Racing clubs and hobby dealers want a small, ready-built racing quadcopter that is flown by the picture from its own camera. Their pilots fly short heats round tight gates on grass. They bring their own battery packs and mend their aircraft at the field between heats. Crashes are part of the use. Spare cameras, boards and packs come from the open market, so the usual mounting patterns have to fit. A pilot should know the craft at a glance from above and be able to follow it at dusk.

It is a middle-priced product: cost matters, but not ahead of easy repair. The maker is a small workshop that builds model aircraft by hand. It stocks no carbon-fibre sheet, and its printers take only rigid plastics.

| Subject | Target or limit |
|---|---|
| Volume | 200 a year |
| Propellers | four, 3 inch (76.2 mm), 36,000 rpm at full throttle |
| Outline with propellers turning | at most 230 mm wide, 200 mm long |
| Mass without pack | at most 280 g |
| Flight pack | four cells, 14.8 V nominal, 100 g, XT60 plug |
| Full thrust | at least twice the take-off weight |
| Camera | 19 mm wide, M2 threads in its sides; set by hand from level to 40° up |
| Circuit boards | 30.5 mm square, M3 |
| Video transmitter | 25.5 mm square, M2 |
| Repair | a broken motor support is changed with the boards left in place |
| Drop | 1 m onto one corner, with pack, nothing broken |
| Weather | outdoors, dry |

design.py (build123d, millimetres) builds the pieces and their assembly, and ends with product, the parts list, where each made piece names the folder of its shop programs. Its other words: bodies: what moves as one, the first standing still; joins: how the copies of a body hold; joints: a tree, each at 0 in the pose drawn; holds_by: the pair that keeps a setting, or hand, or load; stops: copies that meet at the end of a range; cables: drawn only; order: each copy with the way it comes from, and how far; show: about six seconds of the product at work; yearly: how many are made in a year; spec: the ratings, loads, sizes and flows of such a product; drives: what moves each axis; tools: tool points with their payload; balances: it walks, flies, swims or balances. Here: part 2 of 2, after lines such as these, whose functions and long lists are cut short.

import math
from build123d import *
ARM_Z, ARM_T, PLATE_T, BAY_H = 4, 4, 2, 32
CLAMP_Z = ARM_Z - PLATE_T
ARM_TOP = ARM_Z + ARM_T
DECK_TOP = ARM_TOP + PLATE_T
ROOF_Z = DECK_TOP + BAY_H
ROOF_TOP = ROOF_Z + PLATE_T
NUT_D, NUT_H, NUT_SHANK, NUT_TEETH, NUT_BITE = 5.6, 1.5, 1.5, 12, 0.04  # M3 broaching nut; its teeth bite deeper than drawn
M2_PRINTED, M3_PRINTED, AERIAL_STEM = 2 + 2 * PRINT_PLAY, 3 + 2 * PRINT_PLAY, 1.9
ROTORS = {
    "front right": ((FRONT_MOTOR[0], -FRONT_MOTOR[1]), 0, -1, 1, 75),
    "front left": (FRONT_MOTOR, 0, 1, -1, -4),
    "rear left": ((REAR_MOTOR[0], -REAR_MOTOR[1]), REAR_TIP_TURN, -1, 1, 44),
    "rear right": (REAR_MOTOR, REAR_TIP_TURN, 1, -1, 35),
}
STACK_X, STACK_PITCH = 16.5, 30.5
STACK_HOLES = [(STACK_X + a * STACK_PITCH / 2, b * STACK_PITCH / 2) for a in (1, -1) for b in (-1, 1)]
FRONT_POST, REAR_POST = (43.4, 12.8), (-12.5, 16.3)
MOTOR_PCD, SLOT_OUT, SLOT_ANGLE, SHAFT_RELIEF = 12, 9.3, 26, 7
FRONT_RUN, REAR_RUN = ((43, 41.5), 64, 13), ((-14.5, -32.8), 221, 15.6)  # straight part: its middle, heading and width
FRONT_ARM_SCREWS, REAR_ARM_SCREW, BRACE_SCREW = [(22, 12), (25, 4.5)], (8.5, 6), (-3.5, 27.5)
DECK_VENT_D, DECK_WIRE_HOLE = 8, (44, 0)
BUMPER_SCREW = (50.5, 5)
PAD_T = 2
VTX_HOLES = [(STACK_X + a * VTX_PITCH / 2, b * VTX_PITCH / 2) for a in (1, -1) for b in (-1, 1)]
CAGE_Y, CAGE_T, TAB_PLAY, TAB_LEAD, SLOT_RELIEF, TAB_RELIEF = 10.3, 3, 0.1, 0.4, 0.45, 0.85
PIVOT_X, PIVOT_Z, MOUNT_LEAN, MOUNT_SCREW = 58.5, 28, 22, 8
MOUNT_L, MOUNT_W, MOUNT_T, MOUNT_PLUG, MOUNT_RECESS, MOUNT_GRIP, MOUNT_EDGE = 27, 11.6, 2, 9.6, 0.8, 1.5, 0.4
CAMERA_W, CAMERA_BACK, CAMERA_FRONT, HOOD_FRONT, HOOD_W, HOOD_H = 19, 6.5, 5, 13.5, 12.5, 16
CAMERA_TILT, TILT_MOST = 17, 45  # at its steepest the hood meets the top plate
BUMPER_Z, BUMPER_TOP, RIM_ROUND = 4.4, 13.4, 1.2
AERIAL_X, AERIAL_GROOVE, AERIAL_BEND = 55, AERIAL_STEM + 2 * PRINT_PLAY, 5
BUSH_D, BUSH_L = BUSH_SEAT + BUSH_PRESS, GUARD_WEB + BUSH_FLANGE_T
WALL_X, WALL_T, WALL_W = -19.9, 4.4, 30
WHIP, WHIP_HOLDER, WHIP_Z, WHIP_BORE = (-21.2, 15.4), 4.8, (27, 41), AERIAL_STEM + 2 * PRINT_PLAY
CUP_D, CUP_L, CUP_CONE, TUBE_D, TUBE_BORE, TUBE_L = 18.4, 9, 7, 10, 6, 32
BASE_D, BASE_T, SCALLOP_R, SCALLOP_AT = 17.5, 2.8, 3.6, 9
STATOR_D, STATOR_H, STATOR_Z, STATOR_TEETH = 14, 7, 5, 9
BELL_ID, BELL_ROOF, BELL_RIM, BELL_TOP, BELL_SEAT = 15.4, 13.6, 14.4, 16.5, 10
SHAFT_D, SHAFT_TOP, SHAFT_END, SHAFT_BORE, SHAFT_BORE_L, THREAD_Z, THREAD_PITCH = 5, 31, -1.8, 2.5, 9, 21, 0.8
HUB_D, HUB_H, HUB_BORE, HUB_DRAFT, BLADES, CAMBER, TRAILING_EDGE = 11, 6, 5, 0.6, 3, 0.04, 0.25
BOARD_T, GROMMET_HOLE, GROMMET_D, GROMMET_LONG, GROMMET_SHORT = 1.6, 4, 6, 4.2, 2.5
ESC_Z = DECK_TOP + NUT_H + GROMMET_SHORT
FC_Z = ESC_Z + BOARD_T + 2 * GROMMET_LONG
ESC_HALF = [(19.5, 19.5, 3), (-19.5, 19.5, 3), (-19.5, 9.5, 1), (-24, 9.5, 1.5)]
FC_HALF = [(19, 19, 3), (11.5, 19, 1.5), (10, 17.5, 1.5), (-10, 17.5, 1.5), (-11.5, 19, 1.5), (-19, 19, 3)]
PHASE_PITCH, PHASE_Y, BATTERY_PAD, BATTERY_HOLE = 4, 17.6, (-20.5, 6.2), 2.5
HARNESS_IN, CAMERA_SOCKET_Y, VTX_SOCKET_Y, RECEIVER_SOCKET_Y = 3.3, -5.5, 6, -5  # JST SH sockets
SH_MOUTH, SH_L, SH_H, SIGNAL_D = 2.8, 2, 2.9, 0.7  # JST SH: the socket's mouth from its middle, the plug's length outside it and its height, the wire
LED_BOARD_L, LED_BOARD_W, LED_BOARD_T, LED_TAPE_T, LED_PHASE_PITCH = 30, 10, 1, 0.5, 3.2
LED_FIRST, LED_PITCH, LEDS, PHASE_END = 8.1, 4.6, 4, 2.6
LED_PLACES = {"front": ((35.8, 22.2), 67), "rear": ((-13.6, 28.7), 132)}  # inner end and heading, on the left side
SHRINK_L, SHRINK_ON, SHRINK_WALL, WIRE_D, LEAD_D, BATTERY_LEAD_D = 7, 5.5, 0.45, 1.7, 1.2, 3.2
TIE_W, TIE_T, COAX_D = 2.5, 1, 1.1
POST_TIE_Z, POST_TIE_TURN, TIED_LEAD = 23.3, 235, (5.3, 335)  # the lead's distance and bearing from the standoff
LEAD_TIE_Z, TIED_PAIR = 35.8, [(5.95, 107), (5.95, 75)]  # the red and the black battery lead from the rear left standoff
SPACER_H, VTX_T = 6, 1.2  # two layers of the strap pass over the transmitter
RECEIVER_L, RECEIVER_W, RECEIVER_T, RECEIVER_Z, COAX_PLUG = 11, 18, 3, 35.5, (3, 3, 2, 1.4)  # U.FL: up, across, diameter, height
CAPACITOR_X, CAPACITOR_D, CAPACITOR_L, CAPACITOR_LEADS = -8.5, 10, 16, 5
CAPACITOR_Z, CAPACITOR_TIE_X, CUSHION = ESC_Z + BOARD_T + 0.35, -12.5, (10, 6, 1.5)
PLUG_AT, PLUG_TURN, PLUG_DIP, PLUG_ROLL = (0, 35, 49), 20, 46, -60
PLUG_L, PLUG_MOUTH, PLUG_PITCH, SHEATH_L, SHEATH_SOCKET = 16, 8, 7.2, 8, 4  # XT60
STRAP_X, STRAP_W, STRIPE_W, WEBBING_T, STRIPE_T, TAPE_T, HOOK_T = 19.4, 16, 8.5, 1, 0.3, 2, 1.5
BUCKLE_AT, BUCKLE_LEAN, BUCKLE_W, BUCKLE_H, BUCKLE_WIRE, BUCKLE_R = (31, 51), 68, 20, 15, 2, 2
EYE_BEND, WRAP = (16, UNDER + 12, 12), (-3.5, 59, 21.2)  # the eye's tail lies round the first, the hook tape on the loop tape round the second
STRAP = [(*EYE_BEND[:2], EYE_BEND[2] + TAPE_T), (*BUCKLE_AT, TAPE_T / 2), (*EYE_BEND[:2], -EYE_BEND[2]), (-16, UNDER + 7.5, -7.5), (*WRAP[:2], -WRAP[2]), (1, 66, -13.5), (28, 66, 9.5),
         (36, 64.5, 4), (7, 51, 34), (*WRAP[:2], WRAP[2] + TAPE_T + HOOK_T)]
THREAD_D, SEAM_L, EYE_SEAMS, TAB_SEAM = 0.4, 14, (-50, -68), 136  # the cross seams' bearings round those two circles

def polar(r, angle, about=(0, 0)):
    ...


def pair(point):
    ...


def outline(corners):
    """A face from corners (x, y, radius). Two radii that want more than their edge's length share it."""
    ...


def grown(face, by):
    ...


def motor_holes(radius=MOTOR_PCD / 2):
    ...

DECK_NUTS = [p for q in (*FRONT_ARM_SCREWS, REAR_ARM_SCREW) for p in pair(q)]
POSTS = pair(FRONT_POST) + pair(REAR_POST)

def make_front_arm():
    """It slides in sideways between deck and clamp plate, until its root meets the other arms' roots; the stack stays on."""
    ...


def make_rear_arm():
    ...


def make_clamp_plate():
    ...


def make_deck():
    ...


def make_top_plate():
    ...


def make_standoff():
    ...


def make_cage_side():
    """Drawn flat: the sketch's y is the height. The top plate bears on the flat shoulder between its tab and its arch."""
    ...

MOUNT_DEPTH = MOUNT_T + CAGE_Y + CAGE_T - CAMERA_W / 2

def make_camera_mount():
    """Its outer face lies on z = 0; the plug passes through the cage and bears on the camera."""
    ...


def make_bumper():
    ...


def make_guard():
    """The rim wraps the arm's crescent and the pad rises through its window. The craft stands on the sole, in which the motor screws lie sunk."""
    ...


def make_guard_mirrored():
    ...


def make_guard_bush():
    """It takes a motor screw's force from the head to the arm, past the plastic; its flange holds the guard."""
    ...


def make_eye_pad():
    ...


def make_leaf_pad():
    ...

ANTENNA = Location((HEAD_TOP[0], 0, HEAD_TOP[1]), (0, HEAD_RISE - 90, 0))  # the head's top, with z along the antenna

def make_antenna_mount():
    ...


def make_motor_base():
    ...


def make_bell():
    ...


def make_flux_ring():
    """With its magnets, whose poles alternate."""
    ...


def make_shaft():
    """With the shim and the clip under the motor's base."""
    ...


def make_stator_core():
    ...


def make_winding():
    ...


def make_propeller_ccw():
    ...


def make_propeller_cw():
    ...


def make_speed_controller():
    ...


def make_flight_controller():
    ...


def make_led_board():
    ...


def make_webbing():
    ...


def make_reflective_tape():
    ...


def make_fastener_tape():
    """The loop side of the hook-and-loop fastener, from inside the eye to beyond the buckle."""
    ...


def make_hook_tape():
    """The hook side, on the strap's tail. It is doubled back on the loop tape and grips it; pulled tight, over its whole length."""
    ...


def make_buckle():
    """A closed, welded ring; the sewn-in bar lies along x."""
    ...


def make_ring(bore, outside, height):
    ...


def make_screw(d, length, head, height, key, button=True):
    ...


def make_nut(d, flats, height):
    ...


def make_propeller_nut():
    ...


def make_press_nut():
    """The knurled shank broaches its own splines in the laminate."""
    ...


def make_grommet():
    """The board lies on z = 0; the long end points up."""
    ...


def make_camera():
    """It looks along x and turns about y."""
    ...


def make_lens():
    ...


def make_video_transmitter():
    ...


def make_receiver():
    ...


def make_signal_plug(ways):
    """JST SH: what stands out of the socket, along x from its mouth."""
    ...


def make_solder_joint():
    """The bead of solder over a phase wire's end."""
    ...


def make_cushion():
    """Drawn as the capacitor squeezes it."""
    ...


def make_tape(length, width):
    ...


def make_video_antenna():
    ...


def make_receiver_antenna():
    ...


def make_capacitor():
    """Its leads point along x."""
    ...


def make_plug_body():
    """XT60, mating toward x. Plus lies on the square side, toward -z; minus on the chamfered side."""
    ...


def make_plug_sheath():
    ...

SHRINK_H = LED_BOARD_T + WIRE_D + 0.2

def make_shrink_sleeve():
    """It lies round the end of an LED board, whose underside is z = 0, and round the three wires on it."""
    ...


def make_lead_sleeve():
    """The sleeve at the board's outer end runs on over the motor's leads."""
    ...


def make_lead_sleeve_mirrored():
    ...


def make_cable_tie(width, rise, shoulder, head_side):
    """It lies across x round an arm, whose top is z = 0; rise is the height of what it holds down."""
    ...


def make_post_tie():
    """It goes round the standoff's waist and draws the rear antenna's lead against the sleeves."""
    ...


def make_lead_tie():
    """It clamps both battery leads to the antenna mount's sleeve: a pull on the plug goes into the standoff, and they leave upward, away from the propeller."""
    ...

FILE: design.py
def make_capacitor_tie():
    """It goes round the capacitor, whose axis is x, and through the deck, and draws the capacitor into its cushion."""
    r, under = CAPACITOR_D / 2, ARM_TOP - CAPACITOR_Z
    room = outline([(-r, under, 0), (r, under, 0), (r, r, r), (-r, r, r)])
    with BuildPart() as part:
        with BuildSketch(Plane.YZ):
            add(grown(room, TIE_T))
            add(room, mode=Mode.SUBTRACT)
        extrude(amount=TIE_W / 2, both=True)
        with Locations((0, 0, under - 2)):
            Box(4.4, 3.8, 3)
    return part.part


# ---- Places. The nose points to -y of the product's frame
NOSE = Rot(0, 0, -90)


def at(x, y, z, turn=0):
    return NOSE * Location((x, y, z), (0, 0, turn))


def spot(x, y, z):
    return [y, -x, z]


OVER = Rot(180, 0, 0)
MOTORS = [at(*place, ARM_TOP, side * (turn + SLOT_ANGLE) - SLOT_ANGLE) for place, turn, side, _, _ in ROTORS.values()]
BELLS = [at(*place, ARM_TOP, angle) for place, _, _, _, angle in ROTORS.values()]
TIPS = [at(*place, 0, side * turn) for place, turn, side, _, _ in ROTORS.values()]
LED_RUNS = [((x, side * y), side * heading) for end, side in (("front", -1), ("front", 1), ("rear", 1), ("rear", -1)) for (x, y), heading in [LED_PLACES[end]]]
LED_Z = ARM_TOP + LED_TAPE_T
LED_BOARDS = [at(*start, LED_Z, heading) for start, heading in LED_RUNS]
CAMERA = at(PIVOT_X, 0, PIVOT_Z) * Rot(0, -CAMERA_TILT, 0)
MOUNTS = [at(PIVOT_X, side * (CAGE_Y + CAGE_T + MOUNT_T), PIVOT_Z) * Rot(0, -90 - MOUNT_LEAN, 0) * Rot(side * 90, 0, 0) for side in (-1, 1)]
PLUG = at(*PLUG_AT, PLUG_TURN) * Rot(0, PLUG_DIP, 0) * Rot(PLUG_ROLL, 0, 0)
VTX_Z = ROOF_Z - SPACER_H - VTX_T
RECEIVER = at(WALL_X + WALL_T + LED_TAPE_T, 0, RECEIVER_Z) * Rot(0, 90, 0)
AERIAL_Z = ARM_TOP - AERIAL_GROOVE + AERIAL_STEM / 2
SCREW_SEATS = [place * Pos(*p, -ARM_T - BUSH_L) for place in MOTORS for p in motor_holes()]
PHASE_PADS = {(end, n): STACK_X + PHASE_PITCH * (n + first) for end, first in (("front", 0.5), ("rear", -2.5)) for n in range(3)}
ESC_TOP, FC_TOP, FC_UNDER, VTX_UNDER = ESC_Z + BOARD_T + SH_H / 2, FC_Z + BOARD_T + SH_H / 2, FC_Z - SH_H / 2, VTX_Z - SH_H / 2  # the sockets' axes
ESC_MOUTH, FC_MOUTH = (half[0][0] - HARNESS_IN + SH_MOUTH for half in (ESC_HALF, FC_HALF))
VTX_FRONT = STACK_X + 14.5

if __name__ == "__main__":
    front_arm, rear_arm, cage_side, standoff = make_front_arm(), make_rear_arm(), make_cage_side(), make_standoff()
    camera_mount, guard, guard_mirrored, bush, eye_pad = make_camera_mount(), make_guard(), make_guard_mirrored(), make_guard_bush(), make_eye_pad()
    motor_base, bell, flux_ring, shaft, stator_core, winding = make_motor_base(), make_bell(), make_flux_ring(), make_shaft(), make_stator_core(), make_winding()
    propeller_ccw, propeller_cw, propeller_nut = make_propeller_ccw(), make_propeller_cw(), make_propeller_nut()
    m3x8, m3x10, m3x30 = (make_screw(3, length, 5.7, 1.65, 2) for length in (8, 10, 30))
    m2x4, m2x12, m2x8 = make_screw(2, 4, 3.6, 1.3, 1.3), make_screw(2, 12, 3.6, 1.3, 1.3), make_screw(2, 8, 3.8, 2, 1.5, button=False)
    m3_nut, m2_nut, press_nut, grommet, spacer = make_nut(3, 5.5, 2.4), make_nut(2, 4, 1.6), make_press_nut(), make_grommet(), make_ring(2.2, 3.6, SPACER_H)
    led_board, led_tape, sleeve, aerial = make_led_board(), make_tape(18, 9), make_shrink_sleeve(), make_receiver_antenna()
    front_tie = make_cable_tie(FRONT_RUN[2], LED_TAPE_T + SHRINK_H + SHRINK_WALL, (-6.5, 6.5), -1)
    rear_tie = make_cable_tie(REAR_RUN[2], LED_TAPE_T + SHRINK_H + SHRINK_WALL, (-7.8, 5), 1)
    lead_sleeve, lead_sleeve_mirrored, solder_joint = make_lead_sleeve(), make_lead_sleeve_mirrored(), make_solder_joint()
    plug_3, plug_4, plug_5, plug_8 = (make_signal_plug(ways) for ways in (3, 4, 5, 8))

    assembly = Compound(children=[
        at(0, 0, ARM_TOP) * make_deck(),  # Lower deck-1
        at(0, 0, CLAMP_Z) * make_clamp_plate(),  # Clamp plate-1
        at(0, 0, ARM_TOP) * OVER * front_arm,  # Front arm-1
        at(0, 0, ARM_Z) * front_arm,  # Front arm-2
        at(0, 0, ARM_TOP) * OVER * rear_arm,  # Rear arm-1
        at(0, 0, ARM_Z) * rear_arm,  # Rear arm-2
        at(0, 0, ROOF_Z) * make_top_plate(),  # Top plate-1
        *[at(*p, DECK_TOP) * standoff for p in POSTS],  # Standoff
        *[at(0, y, 0) * Rot(90, 0, 0) * cage_side for y in (-CAGE_Y, CAGE_Y + CAGE_T)],  # Cage side
        *[at(*p, DECK_TOP) * press_nut for p in DECK_NUTS + pair(BUMPER_SCREW) + STACK_HOLES],  # Press nut
        *[at(*p, ARM_TOP) * press_nut for p in pair(BRACE_SCREW)],  # Press nut
        *[at(*p, CLAMP_Z) * OVER * m3x10 for p in DECK_NUTS],  # Arm screw, nylon patch
        *[at(*p, CLAMP_Z) * OVER * m3x8 for p in pair(BRACE_SCREW)],  # Frame screw, nylon patch
        *[at(*p, ARM_TOP) * OVER * m3x8 for p in POSTS],  # Frame screw, nylon patch
        *[at(*p, BUMPER_Z) * OVER * m3x8 for p in pair(BUMPER_SCREW)],  # Frame screw, nylon patch
        *[at(*p, ROOF_TOP) * m3x8 for p in POSTS],  # Top screw, nylon patch
        *[at(*p, CLAMP_Z) * OVER * m3x30 for p in STACK_HOLES],  # Stack screw, nylon patch
        *[at(*p, FC_Z + BOARD_T + GROMMET_SHORT) * m3_nut for p in STACK_HOLES],  # Nylon nut
        *[at(*p, ESC_Z) * grommet for p in STACK_HOLES],  # Grommet
        *[at(*p, FC_Z + BOARD_T) * OVER * grommet for p in STACK_HOLES],  # Grommet
        at(STACK_X, 0, ESC_Z) * make_speed_controller(),  # Speed controller-1
        at(STACK_X, 0, FC_Z) * make_flight_controller(),  # Flight controller-1
        at(CAPACITOR_X, 0, CAPACITOR_Z) * make_capacitor(),  # Capacitor-1
        at(CAPACITOR_X - 1 - CUSHION[0] / 2, 0, DECK_TOP) * make_cushion(),  # Capacitor cushion-1
        at(CAPACITOR_TIE_X, 0, CAPACITOR_Z) * make_capacitor_tie(),  # Capacitor cable tie-1
        *[at(x, side * PHASE_Y, ESC_Z + BOARD_T) * solder_joint for side in (-1, 1) for x in PHASE_PADS.values()],  # Solder joint
        at(STACK_X + ESC_MOUTH, 0, ESC_TOP) * plug_8,  # Harness plug-1
        at(STACK_X + FC_MOUTH, 0, FC_UNDER) * plug_8,  # Harness plug-2
        at(STACK_X + FC_MOUTH, CAMERA_SOCKET_Y, FC_TOP) * plug_3,  # Camera plug-1
        at(STACK_X + FC_MOUTH, VTX_SOCKET_Y, FC_TOP) * plug_4,  # Signal plug-1
        at(STACK_X - FC_MOUTH, RECEIVER_SOCKET_Y, FC_TOP, 180) * plug_5,  # Receiver plug-1
        PLUG * make_plug_body(),  # Battery plug-1
        PLUG * make_plug_sheath(),  # Plug sheath-1
        at(0, 0, 0) * make_bumper(),  # Nose bumper-1
        *[place * guard for place in TIPS[1::2]],  # Arm guard
        *[place * guard_mirrored for place in TIPS[::2]],  # Arm guard mirrored
        *[place * bush for place in SCREW_SEATS],  # Guard bush
        *[place * camera_mount for place in MOUNTS],  # Camera mount
        *[place * Pos(x, 0, MOUNT_RECESS) * OVER * m2x4 for place in MOUNTS for x in (MOUNT_SCREW, -MOUNT_SCREW)],  # Mount screw
        *[place * Pos(0, 0, MOUNT_DEPTH - MOUNT_GRIP) * OVER * m2x4 for place in MOUNTS],  # Pivot screw
        CAMERA * make_camera(),  # Camera-1
        CAMERA * Pos(HOOD_FRONT - 3.5, 0, 0) * Rot(0, 90, 0) * make_lens(),  # Camera lens-1
        at(0, 0, ROOF_TOP) * eye_pad,  # Eye pad-1
        at(0, 0, ROOF_TOP + PAD_T) * OVER * eye_pad,  # Eye pad-2
        at(0, 0, ROOF_TOP) * make_leaf_pad(),  # Leaf pad-1
        at(0, 0, 0) * make_antenna_mount(),  # Antenna mount-1
        NOSE * ANTENNA * make_video_antenna(),  # Video antenna-1
        at(*pair(WHIP)[0], WHIP_Z[1]) * aerial,  # Receiver antenna-1
        at(AERIAL_X, -14, AERIAL_Z) * Rot(90, 0, 0) * aerial,  # Receiver antenna-2
        at(STACK_X, 0, VTX_Z) * make_video_transmitter(),  # Video transmitter-1
        *[at(*p, ROOF_Z - SPACER_H) * spacer for p in VTX_HOLES],  # Spacer
        *[at(*p, ROOF_TOP) * m2x12 for p in VTX_HOLES],  # Transmitter screw
        *[at(*p, VTX_Z) * OVER * m2_nut for p in VTX_HOLES],  # Transmitter nut
        RECEIVER * make_receiver(),  # Receiver-1
        at(STRAP_X, 0, 0) * make_webbing(),  # Strap webbing-1
        at(STRAP_X, 0, 0) * make_reflective_tape(),  # Strap reflective tape-1
        at(STRAP_X, 0, 0) * make_fastener_tape(),  # Strap fastener tape-1
        at(STRAP_X, 0, 0) * make_hook_tape(),  # Strap hook tape-1
        at(STRAP_X, *BUCKLE_AT) * Rot(BUCKLE_LEAN, 0, 0) * make_buckle(),  # Buckle-1
        *[place * led_board for place in LED_BOARDS],  # LED board
        *[place * Pos(LED_BOARD_L / 2, 0, -LED_TAPE_T) * led_tape for place in LED_BOARDS],  # Mounting tape
        RECEIVER * Location((0, 0, -LED_TAPE_T), (0, 0, 90)) * led_tape,  # Mounting tape-5
        *[place * Pos(SHRINK_ON - SHRINK_L, 0, 0) * sleeve for place in LED_BOARDS],  # Shrink sleeve
        *[place * Pos(LED_BOARD_L - SHRINK_ON, 0, 0) * lead_sleeve for place in LED_BOARDS[1:3]],  # Lead sleeve
        *[place * Pos(LED_BOARD_L - SHRINK_ON, 0, 0) * lead_sleeve_mirrored for place in LED_BOARDS[::3]],  # Lead sleeve mirrored
        *[at(FRONT_RUN[0][0], side * FRONT_RUN[0][1], ARM_TOP, side * FRONT_RUN[1] + (side < 0) * 180) * Rot(0, 0, 180) * front_tie for side in (-1, 1)],  # Front cable tie
        *[at(REAR_RUN[0][0], side * REAR_RUN[0][1], ARM_TOP, side * REAR_RUN[1] + (side < 0) * 180) * rear_tie for side in (-1, 1)],  # Rear cable tie
        at(*pair(REAR_POST)[0], POST_TIE_Z) * make_post_tie(),  # Antenna cable tie-1
        at(*REAR_POST, LEAD_TIE_Z) * make_lead_tie(),  # Battery cable tie-1
        *[place * motor_base for place in MOTORS],  # Motor base
        *[place * OVER * m2x8 for place in SCREW_SEATS],  # Motor screw, nylon patch
        *[place * stator_core for place in MOTORS],  # Motor stator
        *[place * winding for place in MOTORS],  # Motor winding
        *[place * shaft for place in BELLS],  # Motor shaft
        *[place * bell for place in BELLS],  # Motor bell
        *[place * flux_ring for place in BELLS],  # Rotor ring
        *[place * Pos(0, 0, BELL_TOP) * propeller_ccw for place in BELLS[::2]],  # Propeller CCW
        *[place * Pos(0, 0, BELL_TOP) * propeller_cw for place in BELLS[1::2]],  # Propeller CW
        *[place * Pos(0, 0, BELL_TOP + HUB_H) * propeller_nut for place in BELLS],  # Propeller nut
    ])

CARBON, GREEN, BLACK_STEEL = "#1c1c1e plastic", "#7fe01e plastic", "blackened steel"


def made(folder, material, finish, **more):
    return {"folder": folder, "material": material, "finish": finish, **more}


def bought(name, material, finish, grams, **more):
    return {"bought": name, "material": material, "finish": finish, "grams": grams, **more}


def thread(male, d, pitch, start, end):
    return {"male": male, "d": d, "pitch": pitch, "from": list(start), "to": list(end)}


def button_m2(length):
    return bought(f"button head socket screw M2x{length} with nylon patch", "bolt steel 23MnB4", BLACK_STEEL, 0.1 + length / 50, threads=[thread(True, 2, 0.4, (0, 0, 0), (0, 0, -length))])


MOTOR = "brushless outrunner motor 1407, 3600 KV, 14.8 V 12 A, balanced, with ball bearings, M5 shaft and 4 x M2 on 12 mm"
FPV_CAMERA = "FPV micro camera 19 mm, 5 V 0.6 W"
XT60 = "XT60H battery plug 60 A with sheath"
SLEEVE = bought("heat-shrink sleeve 9/3, adhesive-lined", "PVC", "#2a2828 rubber", 0.1, flexible=True)
BLACK_TIE = bought("cable tie 2.5 x 100, black", "PA6", "black plastic", 0.1, flexible=True)

UP, DOWN, LEFT, RIGHT, AHEAD, ASTERN = [0, 0, 1], [0, 0, -1], spot(0, 1, 0), spot(0, -1, 0), spot(1, 0, 0), spot(-1, 0, 0)
ARMS = ["Front arm-1", "Front arm-2", "Rear arm-1", "Rear arm-2"]
PADS = ["Eye pad-1", "Eye pad-2", "Leaf pad-1"]
GUARDS = ["Arm guard mirrored-1", "Arm guard-1", "Arm guard mirrored-2", "Arm guard-2"]
LEAD_SLEEVES = ["Lead sleeve mirrored-1", "Lead sleeve-1", "Lead sleeve-2", "Lead sleeve mirrored-2"]
STRAP_LAYERS = ["Strap webbing-1", "Strap reflective tape-1", "Strap fastener tape-1", "Strap hook tape-1"]
STATOR_PARTS, ROTOR_PARTS = ("Motor base", "Motor stator", "Motor winding"), ("Motor shaft", "Motor bell", "Rotor ring")
TIES = ["Front cable tie-1", "Front cable tie-2", "Rear cable tie-1", "Rear cable tie-2"]
PROPELLERS = ["Propeller CCW-1", "Propeller CW-1", "Propeller CCW-2", "Propeller CW-2"]


def copies(piece, count, group=1):
    """The names of the first, second ... group of so many copies."""
    return [f"{piece}-{count * (group - 1) + n}" for n in range(1, count + 1)]


def rotor_copies(k):
    return [*[f"{piece}-{k}" for piece in (*ROTOR_PARTS, "Propeller nut")], PROPELLERS[k - 1]]


def arm_joins(k):
    return [
        *[[bush, GUARDS[k - 1], "press"] for bush in copies("Guard bush", 4, k)],
        [f"Mounting tape-{k}", ARMS[k - 1], "glue"], [f"LED board-{k}", f"Mounting tape-{k}", "glue"],
        *[[sleeve, f"LED board-{k}", "glue"] for sleeve in (f"Shrink sleeve-{k}", LEAD_SLEEVES[k - 1])], [TIES[k - 1], ARMS[k - 1], "tie"],
    ]


def spin(turns):
    return {f"{name} rotor": hand * turns * 360 for name, (_, _, _, hand, _) in ROTORS.items()}


def way(place, x, y, z):
    """A direction of a placed piece, in the product's frame."""
    return [round(v, 4) for v in (place * Pos(x, y, z)).position - place.position]


def put(names, side=None, travel=40):
    names = [names] if isinstance(names, str) else names
    return {"put": names, "from": side, "travel": travel} if side else {"put": names}


def group(name, *steps):
    return {"group": name, "steps": list(steps)}


def arm_steps(k):
    return [
        group(f"guard {k}", put(GUARDS[k - 1]), put(copies("Guard bush", 4, k), DOWN, 10)),
        # The sleeves are slid over the solder joints and shrunk once the wires are on; they go on with the board here
        group(f"arm light {k}", put(f"LED board-{k}"), *[put(sleeve, way(LED_BOARDS[k - 1], x, 0, 0), 15) for sleeve, x in ((f"Shrink sleeve-{k}", -1), (LEAD_SLEEVES[k - 1], 1))]),
    ]


def motor_steps(k):
    return [put(f"@guard {k}", DOWN), put([f"{piece}-{k}" for piece in STATOR_PARTS + ROTOR_PARTS], UP), put(copies("Motor screw, nylon patch", 4, k), DOWN)]


def tied(*names):
    return {"put": list(names), "in_place": "tied"}


ORDER = [
    *[step for k in range(1, 5) for step in arm_steps(k)],
    group("deck", put("Lower deck-1"), put(copies("Press nut", 12), UP), put("Capacitor cushion-1", UP)),
    group("rear left arm", put("Rear arm-1"), put("Press nut-14", UP)),
    group("rear right arm", put("Rear arm-2"), put("Press nut-13", UP)),
    group("bumper", put("Nose bumper-1"), put("Receiver antenna-2", RIGHT)),
    group("speed controller", put("Speed controller-1"), put(copies("Grommet", 4), UP, 12), put("Capacitor-1", UP), put(copies("Solder joint", 12), UP, 10)),
    group("flight controller", put("Flight controller-1"), put(copies("Grommet", 4, 2), DOWN, 12)),
    group("right cage side", put("Cage side-1"), put("Camera mount-1", RIGHT), put(copies("Mount screw", 2), RIGHT)),
    group("left cage side", put("Cage side-2"), put("Camera mount-2", LEFT), put(copies("Mount screw", 2, 2), LEFT)),
    group("cage", put(["Camera-1", "Camera lens-1"]), put("@right cage side", RIGHT), put("@left cage side", LEFT), put("Pivot screw-1", RIGHT), put("Pivot screw-2", LEFT)),
    group("tail", put("Antenna mount-1"), put("Video antenna-1", way(NOSE * ANTENNA, 0, 0, 1)), put("Receiver antenna-1", UP), put("Mounting tape-5", AHEAD), put("Receiver-1", AHEAD)),
    group("roof", put("Top plate-1"), put(PADS, UP), put(copies("Transmitter screw", 4), UP), put(copies("Spacer", 4), DOWN),
          put("Video transmitter-1", DOWN), put(copies("Transmitter nut", 4), DOWN),
          # The strap is sewn round its buckle first and threaded under the plate as one; its layers are listed singly
          put("Buckle-1", LEFT), *[{"put": [name], "in_place": "threaded"} for name in STRAP_LAYERS]),
    # The stack screws, left slack, hang the clamp plate under the deck; the arms slide in along them and stay there until they are screwed tight
    put("@deck"), put("Clamp plate-1", DOWN), put(copies("Stack screw, nylon patch", 4), DOWN),
    put("Front arm-1", RIGHT), put("Front arm-2", LEFT), put("@rear left arm", LEFT), put("@rear right arm", RIGHT),
    put(copies("Arm screw, nylon patch", 6), DOWN), put(copies("Frame screw, nylon patch", 2), DOWN),
    put(copies("Standoff", 4), UP), put(copies("Frame screw, nylon patch", 6)[2:], DOWN), put("@bumper", DOWN), put(copies("Frame screw, nylon patch", 2, 4), DOWN),
    *[step for k in range(1, 5) for step in motor_steps(k)],
    put(copies("Mounting tape", 4), UP), *[put(f"@arm light {k}", UP) for k in range(1, 5)], tied(*TIES),
    put("@speed controller", UP), tied("Capacitor cable tie-1"), put(["Battery plug-1", "Plug sheath-1"], LEFT), put("@flight controller", UP), put(copies("Nylon nut", 4), UP),
    put(copies("Harness plug", 2) + ["Camera plug-1", "Signal plug-1"], AHEAD, 6), put("Receiver plug-1", ASTERN, 6),
    put("@cage", UP, 50), put("@tail", UP, 50), tied("Antenna cable tie-1", "Battery cable tie-1"),
    put("@roof", UP, 30), put(copies("Top screw, nylon patch", 4), UP),  # the transmitter's two leads are long enough to be plugged with the roof lifted off
    *[{"put": [name], "path": [[0, 0, 18], spot(x, y, 0)]} for name, ((x, y), *_) in zip(PROPELLERS, ROTORS.values())], put(copies("Propeller nut", 4), UP, 12),
]


def cable(d, colour, points, start=None, end=None, last_on="frame"):
    """A cable through points; it leaves along start and arrives along end."""
    points = [Vector(*p) for p in points]
    legs = [(b - a).normalized() for a, b in zip(points, points[1:])]
    ways = [Vector(*start) if start else legs[0], *(a + b for a, b in zip(legs, legs[1:])), Vector(*end) if end else legs[-1]]
    through = [["frame", spot(*(round(v, 2) for v in p)), spot(*(round(v, 3) for v in w.normalized()))] for p, w in zip(points, ways)]
    through[-1][0] = last_on
    return {"d": d, "finish": f"{colour} rubber", "through": through}


def laid(d, colour, corners, last_on="frame"):
    """A cable in straight runs; at each corner it bends with a radius of just over three diameters."""
    corners, radius = [Vector(*p) for p in corners], 3 * d + 0.1
    legs = [(b - a).normalized() for a, b in zip(corners, corners[1:])]
    stations = [(corners[0], legs[0])]
    for corner, a, b in zip(corners[1:], legs, legs[1:]):
        half = math.radians(a.get_angle(b)) / 2
        cut, bulge = radius * math.tan(half), radius / math.cos(half) - radius
        stations += [(corner - a * cut, a), (corner + (b - a).normalized() * bulge, a + b), (corner + b * cut, b)]
    stations.append((corners[-1], legs[-1]))
    stations = [s for s, after in zip(stations, stations[1:]) if s is stations[0] or (after[0] - s[0]).length > d / 3] + stations[-1:]
    through = [["frame", spot(*(round(v, 3) for v in p)), spot(*(round(v, 4) for v in w.normalized()))] for p, w in stations]
    through[-1][0] = last_on
    return {"d": d, "finish": f"{colour} rubber", "through": through}


def on(place, x, y, z):
    """A point of a placed piece, in the aircraft's own axes."""
    return tuple((NOSE.inverse() * place * Pos(x, y, z)).position)


YELLOW, RED, WHITE, BLUE, BLACK = "#f2c414", "#d8201a", "#e8e8e8", "#2a5ad0", "black"
PHASE_WAYS = {  # from the speed controller's pads to the LED boards, on the left side; rearmost wire first
    "rear": [[(3.1, 21.7, 16.2), (-4, 22.8, 14), (-11, 23.5, 10.6)], [(7.6, 22.7, 15.9), (0.5, 25.1, 12), (-7.3, 25.1, 10.6)], [(12.1, 23.6, 15.7), (4.7, 27.4, 11.2), (-4.3, 27, 10.8)]],
    "front": [[(22, 20.4, 16), (28.5, 19.8, 11.4), (30.5, 20.5, 10.6)], [(25.1, 20, 16.2), (28.6, 20.4, 14.1), (32.6, 19.4, 11.1)], [(29.5, 19.9, 17.1), (35.5, 18.4, 17.5), (37.4, 17.1, 12.3)]],
}
WIRE_Z, LEAD_Z = LED_BOARD_T + WIRE_D / 2, LED_BOARD_T + LEAD_D / 2


def arm_cables(k):
    (x, y), board, end = list(ROTORS.values())[k][0], LED_BOARDS[k], ("front", "rear")[k // 2]
    side, outward = math.copysign(1, y), (*polar(1, LED_RUNS[k][1]), 0)
    notch = min((on(MOTORS[k], *polar(1, SLOT_ANGLE + 45 + 90 * n), 0) for n in range(4)), key=lambda p: math.dist(p, on(board, LED_BOARD_L, 0, 0)))
    out = Vector(notch[0] - x, notch[1] - y, 0)
    for n, points in enumerate(PHASE_WAYS[end]):
        across = side * (1 - n)
        pad, lane = (PHASE_PADS[end, n], side * PHASE_Y, ESC_Z + BOARD_T + WIRE_D / 2), across * LED_PHASE_PITCH
        yield cable(WIRE_D, YELLOW, [pad, *[(a, side * b, c) for a, b, c in points], on(board, SHRINK_ON - SHRINK_L, lane, WIRE_Z), on(board, PHASE_END, lane, WIRE_Z)],
                    start=(0.6 if end == "front" else -0.3, side, 0), end=outward)
        beside = Vector(x, y, ARM_TOP) + Vector(out.Y, -out.X, 0) * across * 1.3
        yield cable(LEAD_D, BLACK, [on(board, LED_BOARD_L - PHASE_END, lane, LEAD_Z), on(board, LED_BOARD_L + 0.5, lane, LEAD_Z), beside + out * 9.6 + Vector(0, 0, 1.6),
                                    beside + out * 6.4 + Vector(0, 0, 3.2)], start=outward, end=-out + Vector(0, 0, 1))


def loom(colours, y, corners, last_on="frame"):
    """Signal wires side by side, 1 mm apart about y; corners are (x, z)."""
    return [laid(SIGNAL_D, colour, [(x, y + n - (len(colours) - 1) / 2, z) for x, z in corners], last_on) for n, colour in enumerate(colours)]


def battery_lead(colour, side, before, after):
    """14 AWG silicone wire, from a plated hole in the speed controller, up through the tie and into the plug's solder cup.

    Side 1 is plus: the left pad, and the pin on the plug's square side. Side -1 is minus: the right pad, and the pin on its chamfered side.
    """
    held = polar(*TIED_PAIR[side < 0], REAR_POST)
    cup = on(PLUG, SHEATH_SOCKET - SHEATH_L, 0, -side * PLUG_PITCH / 2)
    way_in = [(STACK_X + BATTERY_PAD[0], side * BATTERY_PAD[1], ESC_Z + BOARD_T + 1.7), *before[:-1], (*held, before[-1])]
    return laid(BATTERY_LEAD_D, colour, [*way_in, (*held, after[0]), *after[1:-1], on(PLUG, -after[-1], 0, -side * PLUG_PITCH / 2), cup])


def seam(circle, bearing, beside):
    """A row of stitches across the strap, on its face that lies beside outside one of its circles."""
    y, z = polar(circle[2] + beside + math.copysign(THREAD_D / 2, beside), bearing, circle[:2])
    return {**cable(THREAD_D, "", [(STRAP_X - SEAM_L / 2, y, z), (STRAP_X + SEAM_L / 2, y, z)]), "finish": LIME}


LIME, FACE_T = "#d8f03c fabric", WEBBING_T + STRIPE_T
ESC_FRONT, FC_FRONT, FC_BACK = STACK_X + ESC_HALF[0][0], STACK_X + FC_HALF[0][0], STACK_X - FC_HALF[0][0]
TIED_AT, COAX_Z = polar(*TIED_LEAD, pair(REAR_POST)[0]), 30.6  # the coaxial leads lie between flight controller and transmitter
COAX_ENDS = [on(RECEIVER, -COAX_PLUG[0], side * (COAX_PLUG[1] + COAX_PLUG[2] / 2), RECEIVER_T + COAX_PLUG[3] / 2) for side in (-1, 1)]
RECEIVER_EDGE = on(RECEIVER, RECEIVER_L / 2, 0, RECEIVER_T / 2)[::2]
CABLES = [
    *[wire for k in range(4) for wire in arm_cables(k)],
    battery_lead(RED, 1, [(-5.5, 16, 22.7), (-11.1, 22.6, 25.2), 32.8], [40.7, (-26.7, 16, 48.3), 28]),
    battery_lead(BLACK, -1, [(-4.7, 4.5, 21.9), (-5.5, 19.7, 28.5), 35.2], [45.7, (-24.9, 20.7, 52.1), 29.3]),
    # Each loom has a loop of slack: to lift the flight controller off its screws, to tilt the camera, to lift the roof, to draw a plug
    *loom([RED, BLACK, YELLOW, BLACK, WHITE, WHITE, WHITE, WHITE], 0, [(ESC_FRONT, ESC_TOP), (47, ESC_TOP), (47, FC_UNDER), (FC_FRONT, FC_UNDER)]),
    *loom([RED, BLACK, YELLOW], CAMERA_SOCKET_Y, [(FC_FRONT, FC_TOP), (39.3, FC_TOP), (39.3, 34), (44, 34), *[on(CAMERA, -CAMERA_BACK - x, 0, -5)[::2] for x in (10, 2)]], "camera"),
    *loom([RED, BLACK, YELLOW, WHITE], VTX_SOCKET_Y, [(FC_FRONT, FC_TOP), (41, FC_TOP), (41, 12), (46, 12), (46, VTX_UNDER), (VTX_FRONT, VTX_UNDER)]),
    *loom([BLACK, WHITE, BLUE, BLACK, RED], RECEIVER_SOCKET_Y, [(FC_BACK, FC_TOP), (-7, FC_TOP), (-7, 22), (RECEIVER_EDGE[0], 22), RECEIVER_EDGE]),
    # Coaxial leads of the video antenna, with its loop of slack, and of the rear and the front receiver antenna. Each ends in a U.FL plug on its module
    laid(1.2, BLACK, [(STACK_X - 14.5, 0, VTX_Z - 1), (-4.5, 0, VTX_Z - 1), (-4.5, 7.4, COAX_Z), (27, 7.4, COAX_Z), (27, -1, COAX_Z), (-6, -1, COAX_Z),
                      *[on(NOSE * ANTENNA, 0, 0, -TUBE_L - z) for z in (6, -2)]]),
    laid(COAX_D, BLACK, [(*pair(WHIP)[0], WHIP_Z[1] - 5), (*pair(WHIP)[0], 21), (-17.5, -22.3, 18), (-9, -22.6, 18), (*TIED_AT, 20.3), (*TIED_AT, 27), (-7, -18.3, 30), (-7, -18.3, COAX_ENDS[0][2]),
                         (-7, -11.5, COAX_ENDS[0][2]), (COAX_ENDS[0][0], -7.5, COAX_ENDS[0][2]), COAX_ENDS[0]]),
    laid(COAX_D, BLACK, [(AERIAL_X, -9, AERIAL_Z), (AERIAL_X, -2.6, AERIAL_Z), (AERIAL_X - 2.6, 0, AERIAL_Z), (*DECK_WIRE_HOLE, AERIAL_Z), (*DECK_WIRE_HOLE, 13.7), (38.5, 2.4, 13.7), (38.5, 10, 13.7),
                         (38.5, 10, COAX_Z), (-1, 10, COAX_Z), (-7, 10, COAX_ENDS[1][2]), (COAX_ENDS[1][0], 7, COAX_ENDS[1][2]), COAX_ENDS[1]]),
    # Thread: two seams close the buckle's eye through tail, loop tape and webbing, and one ends the webbing at the tab
    *[seam(EYE_BEND, bearing, beside) for bearing in EYE_SEAMS for beside in (-FACE_T, TAPE_T + WEBBING_T)], seam(STRAP[-1], TAB_SEAM, FACE_T),
]

product = {
    "name": "FPV racing quadcopter drone, 3 inch",
    "yearly": 200,
    "pieces": {
        "Lower deck": made("lower_deck", "phenolic laminate", CARBON),
        "Clamp plate": made("clamp_plate", "phenolic laminate", CARBON),
        "Front arm": made("front_arm", "FR4", CARBON),
        "Rear arm": made("rear_arm", "FR4", CARBON),
        "Top plate": made("top_plate", "phenolic laminate", "#6f9a3c plastic"),
        "Standoff": made("standoff", "aluminium 6061-T6", "#12843a anodised aluminium"),
        "Cage side": made("cage_side", "aluminium 7075-T6", "aluminium"),
        "Nose bumper": made("nose_bumper", "PETG", GREEN),

        "Arm guard": made("arm_guard", "PETG", GREEN),
        "Arm guard mirrored": made("arm_guard_mirrored", "PETG", GREEN),
        "Camera mount": made("camera_mount", "PETG", GREEN),
        "Guard bush": made("guard_bush", "aluminium 6061-T6", "aluminium"),
        "Eye pad": made("eye_pad", "rubber EPDM", "#7fe01e rubber"),
        "Leaf pad": made("leaf_pad", "rubber EPDM", "#7fe01e rubber"),
        "Antenna mount": made("antenna_mount", "PETG", GREEN),
        "Speed controller": made("speed_controller", "FR4", "#7a1512 plastic"),
        "Flight controller": made("flight_controller", "FR4", "black plastic"),
        "LED board": made("led_board", "FR4", "black plastic"),
        "Strap webbing": made("strap_webbing", "fabric", LIME),
        "Strap reflective tape": made("strap_reflective_tape", "fabric", "#a09a90 fabric"),
        "Strap fastener tape": made("strap_fastener_tape", "fabric", "black fabric"),
        "Strap hook tape": made("strap_hook_tape", "fabric", "#26242a fabric"),
        "Buckle": bought("welded rectangular ring for 16 mm webbing, wire 2", "stainless steel 304", "stainless steel", 1.65),
        "Press nut": bought("broaching nut M3 for laminate, knurled shank, hole 4.2", "steel C45", BLACK_STEEL, 0.28, threads=[thread(False, 3, 0.5, (0, 0, -NUT_SHANK), (0, 0, NUT_H))]),
        "Arm screw, nylon patch": {"bought": "ISO7380 M3x10", "finish": BLACK_STEEL},
        "Frame screw, nylon patch": {"bought": "ISO7380 M3x8", "finish": BLACK_STEEL},
        "Top screw, nylon patch": {"bought": "ISO7380 M3x8", "finish": "stainless steel"},
        "Stack screw, nylon patch": {"bought": "ISO7380 M3x30", "finish": BLACK_STEEL},
        "Nylon nut": {"bought": "ISO4032 M3", "material": "PA6", "finish": "black plastic", "grams": 0.05},
        "Motor screw, nylon patch": {"bought": "ISO4762 M2x8", "finish": BLACK_STEEL},
        "Mount screw": button_m2(4),
        "Pivot screw": button_m2(4),
        "Transmitter screw": button_m2(12),
        "Transmitter nut": {"bought": "ISO4032 M2"},
        "Propeller nut": bought("flanged nylon-insert lock nut M5, low", "aluminium 7075-T6", "#232326 anodised aluminium", 0.6, threads=[thread(False, 5, THREAD_PITCH, (0, 0, 0), (0, 0, 5))]),
        "Grommet": bought("silicone stack grommet M3 for a 4 mm hole", "silicone", "#c81e14 rubber", 0.15),
        "Spacer": bought("nylon spacer 2.2 x 3.6 x 6", "PA6", "black plastic", 0.04),
        "Motor base": bought(MOTOR, "aluminium 7075-T6", "#17181c anodised aluminium", 2.4, threads=[thread(False, 2, 0.4, (*p, 0), (*p, BASE_T)) for p in motor_holes()]),
        "Motor stator": bought(MOTOR, "electrical steel M270-35A", "#2f6b4a paint", 3.2),
        "Motor winding": bought(MOTOR, "copper", "copper", 1.9),
        "Motor shaft": bought(MOTOR, "alloy steel 42CrMo4", BLACK_STEEL, 3.3, threads=[thread(True, SHAFT_D, THREAD_PITCH, (0, 0, SHAFT_TOP), (0, 0, THREAD_Z))]),
        "Motor bell": bought(MOTOR, "aluminium 7075-T6", "#17181c anodised aluminium", 1.2),
        "Rotor ring": bought(MOTOR, "free-cutting steel 11SMnPb30", BLACK_STEEL, 5.7),
        "Propeller CCW": bought("propeller 3 x 2.8 x 3, anticlockwise, 5 mm bore, balanced", "PC", "#6fe428 plastic", 1.5),
        "Propeller CW": bought("propeller 3 x 2.8 x 3, clockwise, 5 mm bore, balanced", "PC", "#6fe428 plastic", 1.5),
        "Camera": bought(FPV_CAMERA, "ABS", "black plastic", 7, threads=[thread(False, 2, 0.4, (0, s * CAMERA_W / 2, 0), (0, s * (CAMERA_W / 2 - 3.5), 0)) for s in (-1, 1)]),
        "Camera lens": bought(FPV_CAMERA, "glass", "#1a1418 glass", 0.2),
        "Video transmitter": bought("video transmitter module 5.8 GHz, 25.5 mm holes, 5 V 2.5 W", "FR4", "#20222a plastic", 4.5),
        "Receiver": bought("radio receiver module 2.4 GHz, two antennas, 5 V 0.4 W", "FR4", "black plastic", 1.2),
        "Video antenna": bought("video antenna 5.8 GHz, 14 mm head", "ABS", "black plastic", 3),
        "Receiver antenna": bought("receiver antenna 2.4 GHz with shrunk cap", "PVC", "black rubber", 0.3),
        "Capacitor": bought("electrolytic capacitor 470 uF 35 V low ESR, 10 x 16", "aluminium 3003-H14", "black plastic", 2),
        "Capacitor cushion": bought("self-adhesive foam pad 10 x 6 x 1.5", "foam", "black rubber", 0.02),
        "Solder joint": bought("solder, lead-free", "tin", "nickel", 0.06),
        "Harness plug": bought("JST SH plug, 8 ways", "PBT-GF30", "white plastic", 0.1),
        "Signal plug": bought("JST SH plug, 4 ways", "PBT-GF30", "white plastic", 0.06),
        "Receiver plug": bought("JST SH plug, 5 ways", "PBT-GF30", "white plastic", 0.07),
        "Camera plug": bought("JST SH plug, 3 ways", "PBT-GF30", "white plastic", 0.05),
        "Battery plug": bought(XT60, "PA6", "#e8231a plastic", 3.5),
        "Plug sheath": bought(XT60, "PA6", "#55565a plastic", 0.7),
        "Mounting tape": bought("double-sided foam tape 18 x 9 x 0.5", "foam", "black rubber", 0.03),
        "Shrink sleeve": SLEEVE,
        "Lead sleeve": SLEEVE,
        "Lead sleeve mirrored": SLEEVE,
        "Front cable tie": bought("cable tie 2.5 x 100", "PA6", "#d0261a plastic", 0.2, flexible=True),
        "Rear cable tie": bought("cable tie 2.5 x 100", "PA6", "#d0261a plastic", 0.2, flexible=True),
        "Antenna cable tie": BLACK_TIE,
        "Battery cable tie": BLACK_TIE,
        "Capacitor cable tie": BLACK_TIE,
    },
    "bodies": {"frame": ["Lower deck-1"], **{f"{name} rotor": rotor_copies(k) for k, name in enumerate(ROTORS, 1)}, "camera": ["Camera-1", "Camera lens-1", *copies("Pivot screw", 2)]},
    "joins": [
        *[[nut, "Lower deck-1", "press"] for nut in copies("Press nut", 12)], ["Press nut-13", "Rear arm-2", "press"], ["Press nut-14", "Rear arm-1", "press"],
        *[[pad, "Top plate-1", "glue"] for pad in PADS],
        ["Capacitor-1", "Speed controller-1", "solder"], ["Capacitor cushion-1", "Lower deck-1", "glue"], ["Capacitor cable tie-1", "Capacitor-1", "tie"],
        *[[bead, "Speed controller-1", "solder"] for bead in copies("Solder joint", 12)],
        ["Mounting tape-5", "Antenna mount-1", "glue"], ["Receiver-1", "Mounting tape-5", "glue"],
        ["Video antenna-1", "Antenna mount-1", "glue"], ["Receiver antenna-1", "Antenna mount-1", "glue"], ["Receiver antenna-2", "Nose bumper-1", "glue"],
        ["Antenna cable tie-1", "Standoff-3", "tie"], ["Battery cable tie-1", "Antenna mount-1", "tie"],
        # The webbing is sewn to both faces of the loop tape for 20 mm, which closes the eye round the buckle
        *[[layer, "Strap webbing-1", "sew"] for layer in STRAP_LAYERS[1:]],
        *[join for k in range(1, 5) for join in arm_joins(k)],
    ],
    "joints": [
        *[{"name": f"{name} rotor", "type": "hinge", "on": "frame", "moves": f"{name} rotor", "at": spot(*place, ARM_TOP + STATOR_Z), "axis": [0, 0, 1]}
          for name, (place, *_) in ROTORS.items()],
        {"name": "camera tilt", "type": "hinge", "on": "frame", "moves": "camera", "at": spot(PIVOT_X, 0, PIVOT_Z), "axis": spot(0, -1, 0), "range": [-CAMERA_TILT, TILT_MOST - CAMERA_TILT],
         "holds_by": ["Camera mount-1", "Camera-1"]},
    ],
    "stops": [{"joint": "camera tilt", "at": -CAMERA_TILT, "between": ["Camera-1", "Nose bumper-1"]},
              {"joint": "camera tilt", "at": TILT_MOST - CAMERA_TILT, "between": ["Camera-1", "Top plate-1"]}],
    "drives": [{"joint": f"{name} rotor", "by": [f"Motor stator-{k}", f"Rotor ring-{k}"], "rated": 0.016, "peak": 0.032, "speed": 216000, "brake": False}
               for k, name in enumerate(ROTORS, 1)],
    "tools": [{"on": "Top plate-1", "at": spot(STACK_X, 0, ROOF_TOP), "payload_kg": 0.1}],  # the flight pack under the strap
    "balances": True,
    # VBAT 14.8 V (16.8 V full), 48 A at peak: flight pack, XT60 plug, two 14 AWG leads, speed controller with its capacitor.
    # Two shunts, 0.25 milliohm together, measure it: the flight controller holds the throttle to 48 A in all and 36,000 rpm, which a full pack would pass.
    # The speed controller senses its own temperature and eases all four motors before it is damaged.
    # Each motor, 12 A at peak: its own bridge on the speed controller, three yellow 20 AWG wires, its LED board, three black leads.
    # Harness to the flight controller: VBAT, ground twice, the current signal, and four throttle lines, which also carry the motor speeds back.
    # 5 V, 2 A from the flight controller's converter: camera (3 wires), video transmitter (4 wires), receiver (5 wires, ground twice). No plug fits another's socket.
    # It also feeds the buzzer and the display chip, which writes voltage.
    # 3.3 V, 0.3 A from its regulator: microcontroller, gyroscope, barometer and log memory, all on the board.
    # There is no brake, encoder or stop button: the radio's arming switch and its failsafe stop the motors.
    # As is usual on such craft, there is no fuse or switch: the plug, whose leads are tied to the rear left standoff, cuts the supply. The pilot brings the pack.
    "cables": CABLES,
    "order": ORDER,
    "show": [
        {"move": {"camera tilt": TILT_MOST - CAMERA_TILT - 2}, "seconds": 0.8},
        {"move": {"camera tilt": 8}, "seconds": 0.6},
        {"move": spin(1), "seconds": 1.2},
        {"move": spin(9), "seconds": 3.4, "steady": True},
    ],
    "spec": {
        "grams": 268,
        "volts": 14.8,
        "use": "outdoor",
        "rpm": 36000,
    },
}
